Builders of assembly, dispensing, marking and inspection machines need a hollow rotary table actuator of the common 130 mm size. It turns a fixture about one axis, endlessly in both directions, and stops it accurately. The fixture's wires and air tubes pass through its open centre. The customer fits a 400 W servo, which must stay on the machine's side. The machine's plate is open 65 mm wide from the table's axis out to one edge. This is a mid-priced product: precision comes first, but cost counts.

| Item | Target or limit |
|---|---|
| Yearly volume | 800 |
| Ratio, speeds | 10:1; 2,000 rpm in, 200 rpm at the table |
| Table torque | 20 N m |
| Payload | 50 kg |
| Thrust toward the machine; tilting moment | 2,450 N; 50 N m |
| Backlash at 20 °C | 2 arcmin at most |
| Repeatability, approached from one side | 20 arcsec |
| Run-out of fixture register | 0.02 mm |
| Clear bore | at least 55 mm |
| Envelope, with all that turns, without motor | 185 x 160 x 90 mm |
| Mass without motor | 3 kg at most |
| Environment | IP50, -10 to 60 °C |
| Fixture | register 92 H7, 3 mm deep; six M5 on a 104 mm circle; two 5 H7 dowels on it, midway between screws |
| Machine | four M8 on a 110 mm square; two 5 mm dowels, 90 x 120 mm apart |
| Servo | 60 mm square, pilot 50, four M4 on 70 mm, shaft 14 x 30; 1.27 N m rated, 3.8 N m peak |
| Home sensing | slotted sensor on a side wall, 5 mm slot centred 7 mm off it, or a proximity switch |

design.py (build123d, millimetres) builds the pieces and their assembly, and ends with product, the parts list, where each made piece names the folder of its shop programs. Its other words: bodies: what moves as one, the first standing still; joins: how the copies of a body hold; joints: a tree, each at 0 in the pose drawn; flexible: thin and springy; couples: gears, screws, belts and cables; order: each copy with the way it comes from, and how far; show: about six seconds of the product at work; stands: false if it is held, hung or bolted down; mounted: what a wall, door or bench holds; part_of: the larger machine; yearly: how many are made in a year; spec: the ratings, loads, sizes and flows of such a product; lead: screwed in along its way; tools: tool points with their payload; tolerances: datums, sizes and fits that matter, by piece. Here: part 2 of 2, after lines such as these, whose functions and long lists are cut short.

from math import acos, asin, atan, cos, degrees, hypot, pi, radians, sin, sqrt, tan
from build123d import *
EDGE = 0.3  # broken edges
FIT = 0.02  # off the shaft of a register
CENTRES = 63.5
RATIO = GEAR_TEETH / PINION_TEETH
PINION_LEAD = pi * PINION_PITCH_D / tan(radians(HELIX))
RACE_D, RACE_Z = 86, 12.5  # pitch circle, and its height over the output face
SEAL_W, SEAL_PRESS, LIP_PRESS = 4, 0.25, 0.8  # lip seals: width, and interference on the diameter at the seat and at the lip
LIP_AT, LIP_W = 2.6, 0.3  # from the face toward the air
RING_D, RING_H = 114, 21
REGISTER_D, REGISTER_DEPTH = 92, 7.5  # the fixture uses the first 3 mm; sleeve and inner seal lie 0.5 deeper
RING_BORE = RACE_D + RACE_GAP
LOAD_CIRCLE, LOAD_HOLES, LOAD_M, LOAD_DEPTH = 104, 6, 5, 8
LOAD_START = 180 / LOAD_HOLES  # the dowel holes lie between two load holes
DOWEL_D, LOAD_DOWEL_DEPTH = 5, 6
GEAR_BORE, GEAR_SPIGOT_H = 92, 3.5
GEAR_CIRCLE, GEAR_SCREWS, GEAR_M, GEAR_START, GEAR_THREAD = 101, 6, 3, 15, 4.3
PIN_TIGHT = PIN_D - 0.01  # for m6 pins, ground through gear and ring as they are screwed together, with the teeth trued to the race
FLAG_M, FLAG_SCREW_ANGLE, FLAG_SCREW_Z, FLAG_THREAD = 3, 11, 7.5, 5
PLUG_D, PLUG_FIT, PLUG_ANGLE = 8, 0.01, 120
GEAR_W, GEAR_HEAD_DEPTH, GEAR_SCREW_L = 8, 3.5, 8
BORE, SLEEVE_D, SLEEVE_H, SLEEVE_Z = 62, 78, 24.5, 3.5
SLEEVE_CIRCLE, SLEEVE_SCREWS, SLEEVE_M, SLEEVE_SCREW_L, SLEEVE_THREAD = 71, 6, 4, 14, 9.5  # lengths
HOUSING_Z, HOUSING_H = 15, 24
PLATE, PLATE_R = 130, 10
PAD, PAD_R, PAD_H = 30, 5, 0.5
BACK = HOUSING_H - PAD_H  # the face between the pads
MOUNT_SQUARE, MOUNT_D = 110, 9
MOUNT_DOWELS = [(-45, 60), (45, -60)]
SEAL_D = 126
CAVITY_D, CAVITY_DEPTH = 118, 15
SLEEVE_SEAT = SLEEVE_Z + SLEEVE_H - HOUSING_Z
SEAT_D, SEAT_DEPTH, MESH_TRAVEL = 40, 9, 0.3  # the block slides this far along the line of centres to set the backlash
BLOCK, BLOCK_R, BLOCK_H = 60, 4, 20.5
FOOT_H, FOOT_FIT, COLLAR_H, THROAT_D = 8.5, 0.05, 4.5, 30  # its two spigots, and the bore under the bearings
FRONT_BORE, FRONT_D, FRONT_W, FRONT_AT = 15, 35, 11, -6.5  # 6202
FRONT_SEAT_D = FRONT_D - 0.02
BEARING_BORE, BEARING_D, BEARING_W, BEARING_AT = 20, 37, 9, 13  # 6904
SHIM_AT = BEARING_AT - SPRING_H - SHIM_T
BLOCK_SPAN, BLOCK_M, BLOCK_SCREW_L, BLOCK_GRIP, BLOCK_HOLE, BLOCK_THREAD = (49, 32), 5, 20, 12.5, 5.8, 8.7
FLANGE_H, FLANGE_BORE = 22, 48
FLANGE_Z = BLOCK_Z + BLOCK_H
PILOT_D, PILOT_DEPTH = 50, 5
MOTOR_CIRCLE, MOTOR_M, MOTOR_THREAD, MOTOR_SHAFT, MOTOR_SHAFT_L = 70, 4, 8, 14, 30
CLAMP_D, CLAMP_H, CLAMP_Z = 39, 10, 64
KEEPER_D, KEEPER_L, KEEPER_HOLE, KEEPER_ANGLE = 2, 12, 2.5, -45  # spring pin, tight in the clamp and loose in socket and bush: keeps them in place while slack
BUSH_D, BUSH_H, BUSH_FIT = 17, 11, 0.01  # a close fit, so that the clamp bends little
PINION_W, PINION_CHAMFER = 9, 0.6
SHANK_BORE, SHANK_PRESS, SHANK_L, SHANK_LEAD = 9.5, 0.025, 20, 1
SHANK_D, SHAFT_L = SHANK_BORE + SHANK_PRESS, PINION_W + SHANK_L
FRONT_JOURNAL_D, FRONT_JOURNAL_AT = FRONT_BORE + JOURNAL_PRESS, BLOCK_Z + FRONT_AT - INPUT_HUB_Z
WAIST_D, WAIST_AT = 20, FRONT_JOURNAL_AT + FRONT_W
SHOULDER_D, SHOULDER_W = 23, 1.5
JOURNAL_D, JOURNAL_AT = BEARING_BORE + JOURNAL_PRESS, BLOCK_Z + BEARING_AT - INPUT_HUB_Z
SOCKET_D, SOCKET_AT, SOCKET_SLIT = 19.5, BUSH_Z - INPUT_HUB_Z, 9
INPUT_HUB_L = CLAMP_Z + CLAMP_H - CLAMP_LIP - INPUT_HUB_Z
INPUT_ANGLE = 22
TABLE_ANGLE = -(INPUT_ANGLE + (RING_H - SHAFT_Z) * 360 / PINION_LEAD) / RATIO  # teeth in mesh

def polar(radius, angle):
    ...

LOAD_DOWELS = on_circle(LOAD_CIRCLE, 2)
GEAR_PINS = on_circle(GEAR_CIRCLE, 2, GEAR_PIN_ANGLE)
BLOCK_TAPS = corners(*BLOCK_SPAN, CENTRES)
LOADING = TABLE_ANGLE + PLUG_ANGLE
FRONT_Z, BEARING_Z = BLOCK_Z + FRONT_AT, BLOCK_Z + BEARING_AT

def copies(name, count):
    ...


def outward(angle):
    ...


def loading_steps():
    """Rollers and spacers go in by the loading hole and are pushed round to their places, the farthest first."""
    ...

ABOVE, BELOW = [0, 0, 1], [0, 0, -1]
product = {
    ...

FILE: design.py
    "joins": [
        ["Outer seal-1", "Housing-1", "press"],
        ["Inner seal-1", "Output ring-1", "press"],
        *[["Plug pin-1", piece, "press"] for piece in ("Output ring-1", "Loading plug-1")],
        *[[pin, piece, "press"] for pin in copies("Gear pin", 2) for piece in ("Output ring-1", "Ring gear-1")],
        *[[piece, "Input hub-1", "press"] for piece in ("Pinion shaft-1", "Pinion pin-1", "Pinion bearing inner ring-1", "Input bearing inner ring-1")],
        ["Pinion bearing outer ring-1", "Bearing block-1", "press"],
        ["Clamp pin-1", "Clamp-1", "press"],
        ["Clamp-1", "Input hub-1", "clamp"],
        ["Reducing bush-1", "Input hub-1", "clamp"],  # squeezed hard only once the motor's shaft is in it
    ],
    "joints": [
        {"name": "table", "type": "hinge", "on": "frame", "moves": "table", "at": [0, 0, RACE_Z], "axis": ABOVE},
        {"name": "input", "type": "hinge", "on": "frame", "moves": "input", "at": [CENTRES, 0, FRONT_Z], "axis": ABOVE},
    ],
    "couples": [
        {"follows": "table", "drive": "input", "ratio": -1 / RATIO, "between": ["Ring gear-1", "Pinion shaft-1"]},
    ],
    # Sold without motor, sensor or cable: the host machine brings the 400 W servo, its driver, the home sensor and the stop circuit.
    "tools": [{"on": "Output ring-1", "at": [LOAD_CIRCLE / 2, 0, 0], "payload_kg": 50}],  # the load is centred on the open bore; the point stands on the load circle
    "order": [
        {"group": "main bearing", "steps": [
            {"put": ["Output ring-1"]},
            {"put": ["Sleeve-1"], "from": ABOVE, "travel": 30},
            *loading_steps(),
            {"put": ["Loading plug-1"], "from": outward(LOADING), "travel": 20},  # wetted with sealant
            {"put": ["Plug pin-1"], "from": ABOVE, "travel": 25},
            {"put": ["Inner seal-1"], "from": BELOW, "travel": 15},
            {"put": ["Outer seal-1"], "from": ABOVE, "travel": 15},  # back first, before the gear
            {"put": ["Ring gear-1"], "from": ABOVE, "travel": 15},
            {"put": copies("Gear pin", 2), "from": ABOVE, "travel": 20},
            {"put": copies("Gear screw", GEAR_SCREWS), "from": ABOVE, "travel": 20}]},  # then races and teeth are greased for life
        {"group": "input shaft", "steps": [
            {"put": ["Input hub-1"]},
            {"put": ["Pinion shaft-1"], "from": BELOW, "travel": 25},
            {"put": ["Pinion pin-1"], "from": outward(INPUT_ANGLE), "travel": 25},  # then the hub's journals and socket are ground to size
            {"put": ["Input bearing inner ring-1", "Input bearing outer ring-1"], "from": ABOVE, "travel": 25},
            {"put": ["Shaft retaining ring-1"], "from": ABOVE, "travel": 15}]},
        {"group": "input block", "steps": [
            {"put": ["Bearing block-1"]},
            {"put": ["Pinion bearing inner ring-1", "Pinion bearing outer ring-1"], "from": ABOVE, "travel": 35},
            {"put": ["Bore retaining ring-1"], "from": ABOVE, "travel": 25},
            {"put": ["Bearing shim-1"], "from": ABOVE, "travel": 20},
            {"put": ["Wave spring-1"], "from": ABOVE, "travel": 20},
            {"put": ["@input shaft"], "from": ABOVE, "travel": 45},  # a tube through the foot backs the inner ring
            {"put": ["Pinion retaining ring-1"], "from": BELOW, "travel": 15}]},
        {"put": ["Housing-1"]},
        {"put": ["Sleeve O-ring-1"], "from": BELOW, "travel": 15},
        {"put": ["@main bearing"], "from": BELOW, "travel": 25},  # a stepped ram takes sleeve and outer seal home together
        {"put": copies("Sleeve screw", SLEEVE_SCREWS), "from": ABOVE, "travel": 25},
        {"put": ["O-ring-1"], "from": ABOVE, "travel": 10},
        {"put": ["@input block"], "from": ABOVE, "travel": 20, "lead": PINION_LEAD, "at": [CENTRES, 0, 0]},
        {"put": copies("Block screw", 4), "from": ABOVE, "travel": 30},  # tightened once the backlash is set
        {"put": ["Backlash screw-1"], "from": outward(0), "travel": 15},
        {"put": ["Reducing bush-1"], "from": ABOVE, "travel": 15},
        {"put": ["Clamp-1"], "from": ABOVE, "travel": 15},
        {"put": ["Clamp pin-1"], "from": outward(INPUT_ANGLE + KEEPER_ANGLE), "travel": 15},
        {"put": ["Clamp screw-1"], "from": outward(INPUT_ANGLE + 90), "travel": 30},  # the user tightens it to 4.5 N m on the motor's shaft
        {"put": ["Motor flange-1"], "from": ABOVE, "travel": 20},
        {"put": copies("Flange screw", 4), "from": ABOVE, "travel": 35},
        {"put": ["Access plug-1"], "from": outward(180), "travel": 10},
        {"put": ["Access plug-2"], "from": outward(0), "travel": 10},
        {"put": ["Home flag-1"], "from": outward(TABLE_ANGLE), "travel": 40},
        {"put": ["Flag screw-1"], "from": outward(TABLE_ANGLE + FLAG_SCREW_ANGLE), "travel": 10},
        {"put": ["Flag screw-2"], "from": outward(TABLE_ANGLE - FLAG_SCREW_ANGLE), "travel": 10},
    ],
    "show": [*[{"move": {"input": -k * 90 * RATIO}, "seconds": 1} for k in (1, 2, 3, 4)], {"move": {"input": 0}, "seconds": 2.5}],
    # Both races, measured over rollers: pitch circle +-0.005, height from datum A +-0.02, round within 0.003, run-out to A and B 0.005, Ra 0.2.
    # The teeth are of ISO 1328 grade 5 on their piece's datums.
    # Output ring, plug and ring gear stay a set once their pin holes are ground; so do hub and pinion once they are cross-drilled.
    "tolerances": {
        "Output ring": {"general": "ISO 2768-mK", "datums": [[*polar(LOAD_CIRCLE / 2, 2 * LOAD_START), 0], [0, (GEAR_BORE - FIT) / 2, RING_H + GEAR_SPIGOT_H / 2]],
                        "features": [{"at": [0, (GEAR_BORE - FIT) / 2, RING_H + GEAR_SPIGOT_H / 2], "size": [0, 0.015]},
                                     {"at": [0, REGISTER_D / 2, 2], "size": "H7", "position": 0.01}, {"at": [0, RING_D / 2, HOUSING_Z + LIP_AT], "size": "h7", "position": 0.01, "ra": 0.4},
                                     {"at": [0, GEAR_CIRCLE / 2, RING_H], "place": 0.01}, {"at": [0, (REGISTER_D + RING_BORE) / 4, REGISTER_DEPTH], "place": 0.05},
                                     {"at": [*polar(RING_D / 2 - 1.5, PLUG_ANGLE), RACE_Z], "d": PLUG_D, "size": "H6"},
                                     *({"at": [x, y, 3], "d": DOWEL_D, "size": "H7"} for x, y in LOAD_DOWELS),
                                     *({"at": [x, y, RING_H - 3], "d": PIN_TIGHT, "size": "H6"} for x, y in GEAR_PINS)]},
        "Loading plug": {"general": "ISO 2768-mK", "features": [{"at": [RING_D / 2 - 1.5, (PLUG_D - PLUG_FIT) / 2, 0], "size": "js5"}]},
        "Sleeve": {"general": "ISO 2768-mK", "datums": [[0, SLEEVE_CIRCLE / 2, SLEEVE_H], [0, (SLEEVE_D - FIT) / 2, SLEEVE_H - 3]],
                   "features": [{"at": [0, (SLEEVE_D - FIT) / 2, SLEEVE_H - 3], "size": "js5"},
                                {"at": [0, SLEEVE_D / 2, LIP_AT], "size": "h8", "position": 0.02, "ra": 0.4}, {"at": [0, SLEEVE_CIRCLE / 2, 0], "place": 0.1}]},
        "Ring gear": {"general": "ISO 2768-mK", "datums": [[0, GEAR_CIRCLE / 2, 0], [0, GEAR_BORE / 2, GEAR_W / 2]],
                      "features": [{"at": [0, GEAR_BORE / 2, GEAR_W / 2], "size": "H5"}, *({"at": [x, y, GEAR_W / 2], "d": PIN_TIGHT, "size": "H6"} for x, y in GEAR_PINS)]},
        "Housing": {"general": "ISO 2768-mK", "datums": [[*polar(SLEEVE_CIRCLE / 2, 180 / SLEEVE_SCREWS), SLEEVE_SEAT], [0, SLEEVE_D / 2, SLEEVE_SEAT - 1]],
                    "features": [{"at": [0, SLEEVE_D / 2, SLEEVE_SEAT - 1], "size": "H7"}, {"at": [0, SEAL_D / 2, SEAL_W / 2], "size": "H8", "position": 0.05},
                                 {"at": [0, (SEAL_D + CAVITY_D) / 4, SEAL_W], "place": 0.05},
                                 {"at": [CENTRES + (MESH_TRAVEL + SEAT_D) / 2, 0, BACK - 1.5], "size": "H8", "position": 0.06}, {"at": [CENTRES, BLOCK / 2 - 3, BACK], "place": 0.03},
                                 {"at": [PLATE / 2 - PAD + PAD_R, PLATE / 2 - PAD + PAD_R, HOUSING_H], "place": 0.03},
                                 *({"at": [x, y, BACK - 5], "d": DOWEL_D, "size": "H7"} for x, y in MOUNT_DOWELS),
                                 *({"at": [x, y, BACK - 5], "d": BLOCK_M, "position": 0.15} for x, y in BLOCK_TAPS)]},
        "Bearing block": {"general": "ISO 2768-mK", "datums": [[0, BLOCK / 2 - 3, 0], [0, FRONT_SEAT_D / 2, FRONT_AT / 2]],
                          "features": [{"at": [0, FRONT_SEAT_D / 2, FRONT_AT / 2], "size": "H6", "ra": 0.8},
                                       {"at": [0, BEARING_D / 2, BEARING_AT + BEARING_W / 2], "size": "H6", "position": 0.015, "ra": 0.8},
                                       {"at": [0, (SEAT_D - FOOT_FIT) / 2, -FOOT_H / 2], "size": "h8", "position": 0.05},
                                       {"at": [0, (FLANGE_BORE - FIT) / 2, BLOCK_H + COLLAR_H / 2], "size": "js7", "position": 0.025},
                                       {"at": [0, (THROAT_D + FRONT_D) / 4, FRONT_AT], "place": 0.05}, {"at": [0, (FRONT_D + BEARING_D) / 4 + EDGE, SHIM_AT], "place": 0.05}]},
        "Pinion shaft": {"general": "ISO 2768-mK", "features": [{"at": [0, SHANK_D / 2, PINION_W + SHANK_L / 2], "size": "h5", "ra": 0.4}]},
        "Input hub": {"general": "ISO 2768-mK", "datums": [[0, (FRONT_BORE + WAIST_D) / 4, WAIST_AT], [0, FRONT_JOURNAL_D / 2, WAIST_AT / 2]],
                      "features": [{"at": [0, FRONT_JOURNAL_D / 2, WAIST_AT / 2], "size": "h5", "ra": 0.4}, {"at": [0, SHANK_BORE / 2, WAIST_AT / 2], "size": "H6", "position": 0.01},
                                   {"at": [0, JOURNAL_D / 2, JOURNAL_AT + BEARING_W / 2], "size": "h5", "position": 0.01, "ra": 0.4},
                                   {"at": [0, (BEARING_BORE + SHOULDER_D) / 4, JOURNAL_AT], "place": 0.05},
                                   {"at": [*polar((SOCKET_D - FIT) / 2, 45), INPUT_HUB_L - SOCKET_SLIT / 2], "size": "h6"},
                                   {"at": [*polar(BUSH_D / 2, 45), INPUT_HUB_L - SOCKET_SLIT / 2], "size": "H6", "position": 0.01}]},
        "Reducing bush": {"general": "ISO 2768-mK", "features": [{"at": [0, (BUSH_D - BUSH_FIT) / 2, BUSH_H / 2], "size": "h6"}, {"at": [0, MOTOR_SHAFT / 2, BUSH_H / 2], "size": "H7"}]},
        "Clamp": {"general": "ISO 2768-mK", "features": [{"at": [0, SOCKET_D / 2, CLAMP_H / 2], "size": "H7"}]},
        "Motor flange": {"general": "ISO 2768-mK", "datums": [[0, BLOCK / 2 - 3, 0], [0, FLANGE_BORE / 2, COLLAR_H / 2]],
                         "features": [{"at": [0, FLANGE_BORE / 2, COLLAR_H / 2], "size": "H7"}, {"at": [0, PILOT_D / 2, FLANGE_H - PILOT_DEPTH / 2], "size": "H7", "position": 0.02},
                                      {"at": [0, BLOCK / 2 - 3, FLANGE_H], "place": 0.03}]},
    },
    "stands": False,
    "mounted": ["Housing-1"],
    "part_of": "indexing machine",
    "spec": {
        "size": [CENTRES + (PLATE + BLOCK) / 2, PLATE, FLANGE_Z + FLANGE_H],
        "grams": 2500,
        "rpm": 2000,
        "ip": 50,
        "celsius": [-10, 60],
        # The table permits 20 N m. The host's 400 W servo (1.27 N m rated, 3.8 peak) gives 10 N m there without pause, and 20 only for seconds, to speed up or brake.
        "work": [{"drive": "input", "by": "motor", "out": "table", "travel": 36, "newtons": 20000, "rated": 1270}],
        "loads": [{"joint": "table", "newton_metres": 20}, {"on": "Output ring-1", "newtons": 2450, "way": ABOVE}],
        "mates": [["Output ring-1", f"PCD {LOAD_CIRCLE}"], ["Motor flange-1", f"PCD {MOTOR_CIRCLE}"], ["Housing-1", f"holes {MOUNT_SQUARE}"]],
    },
}
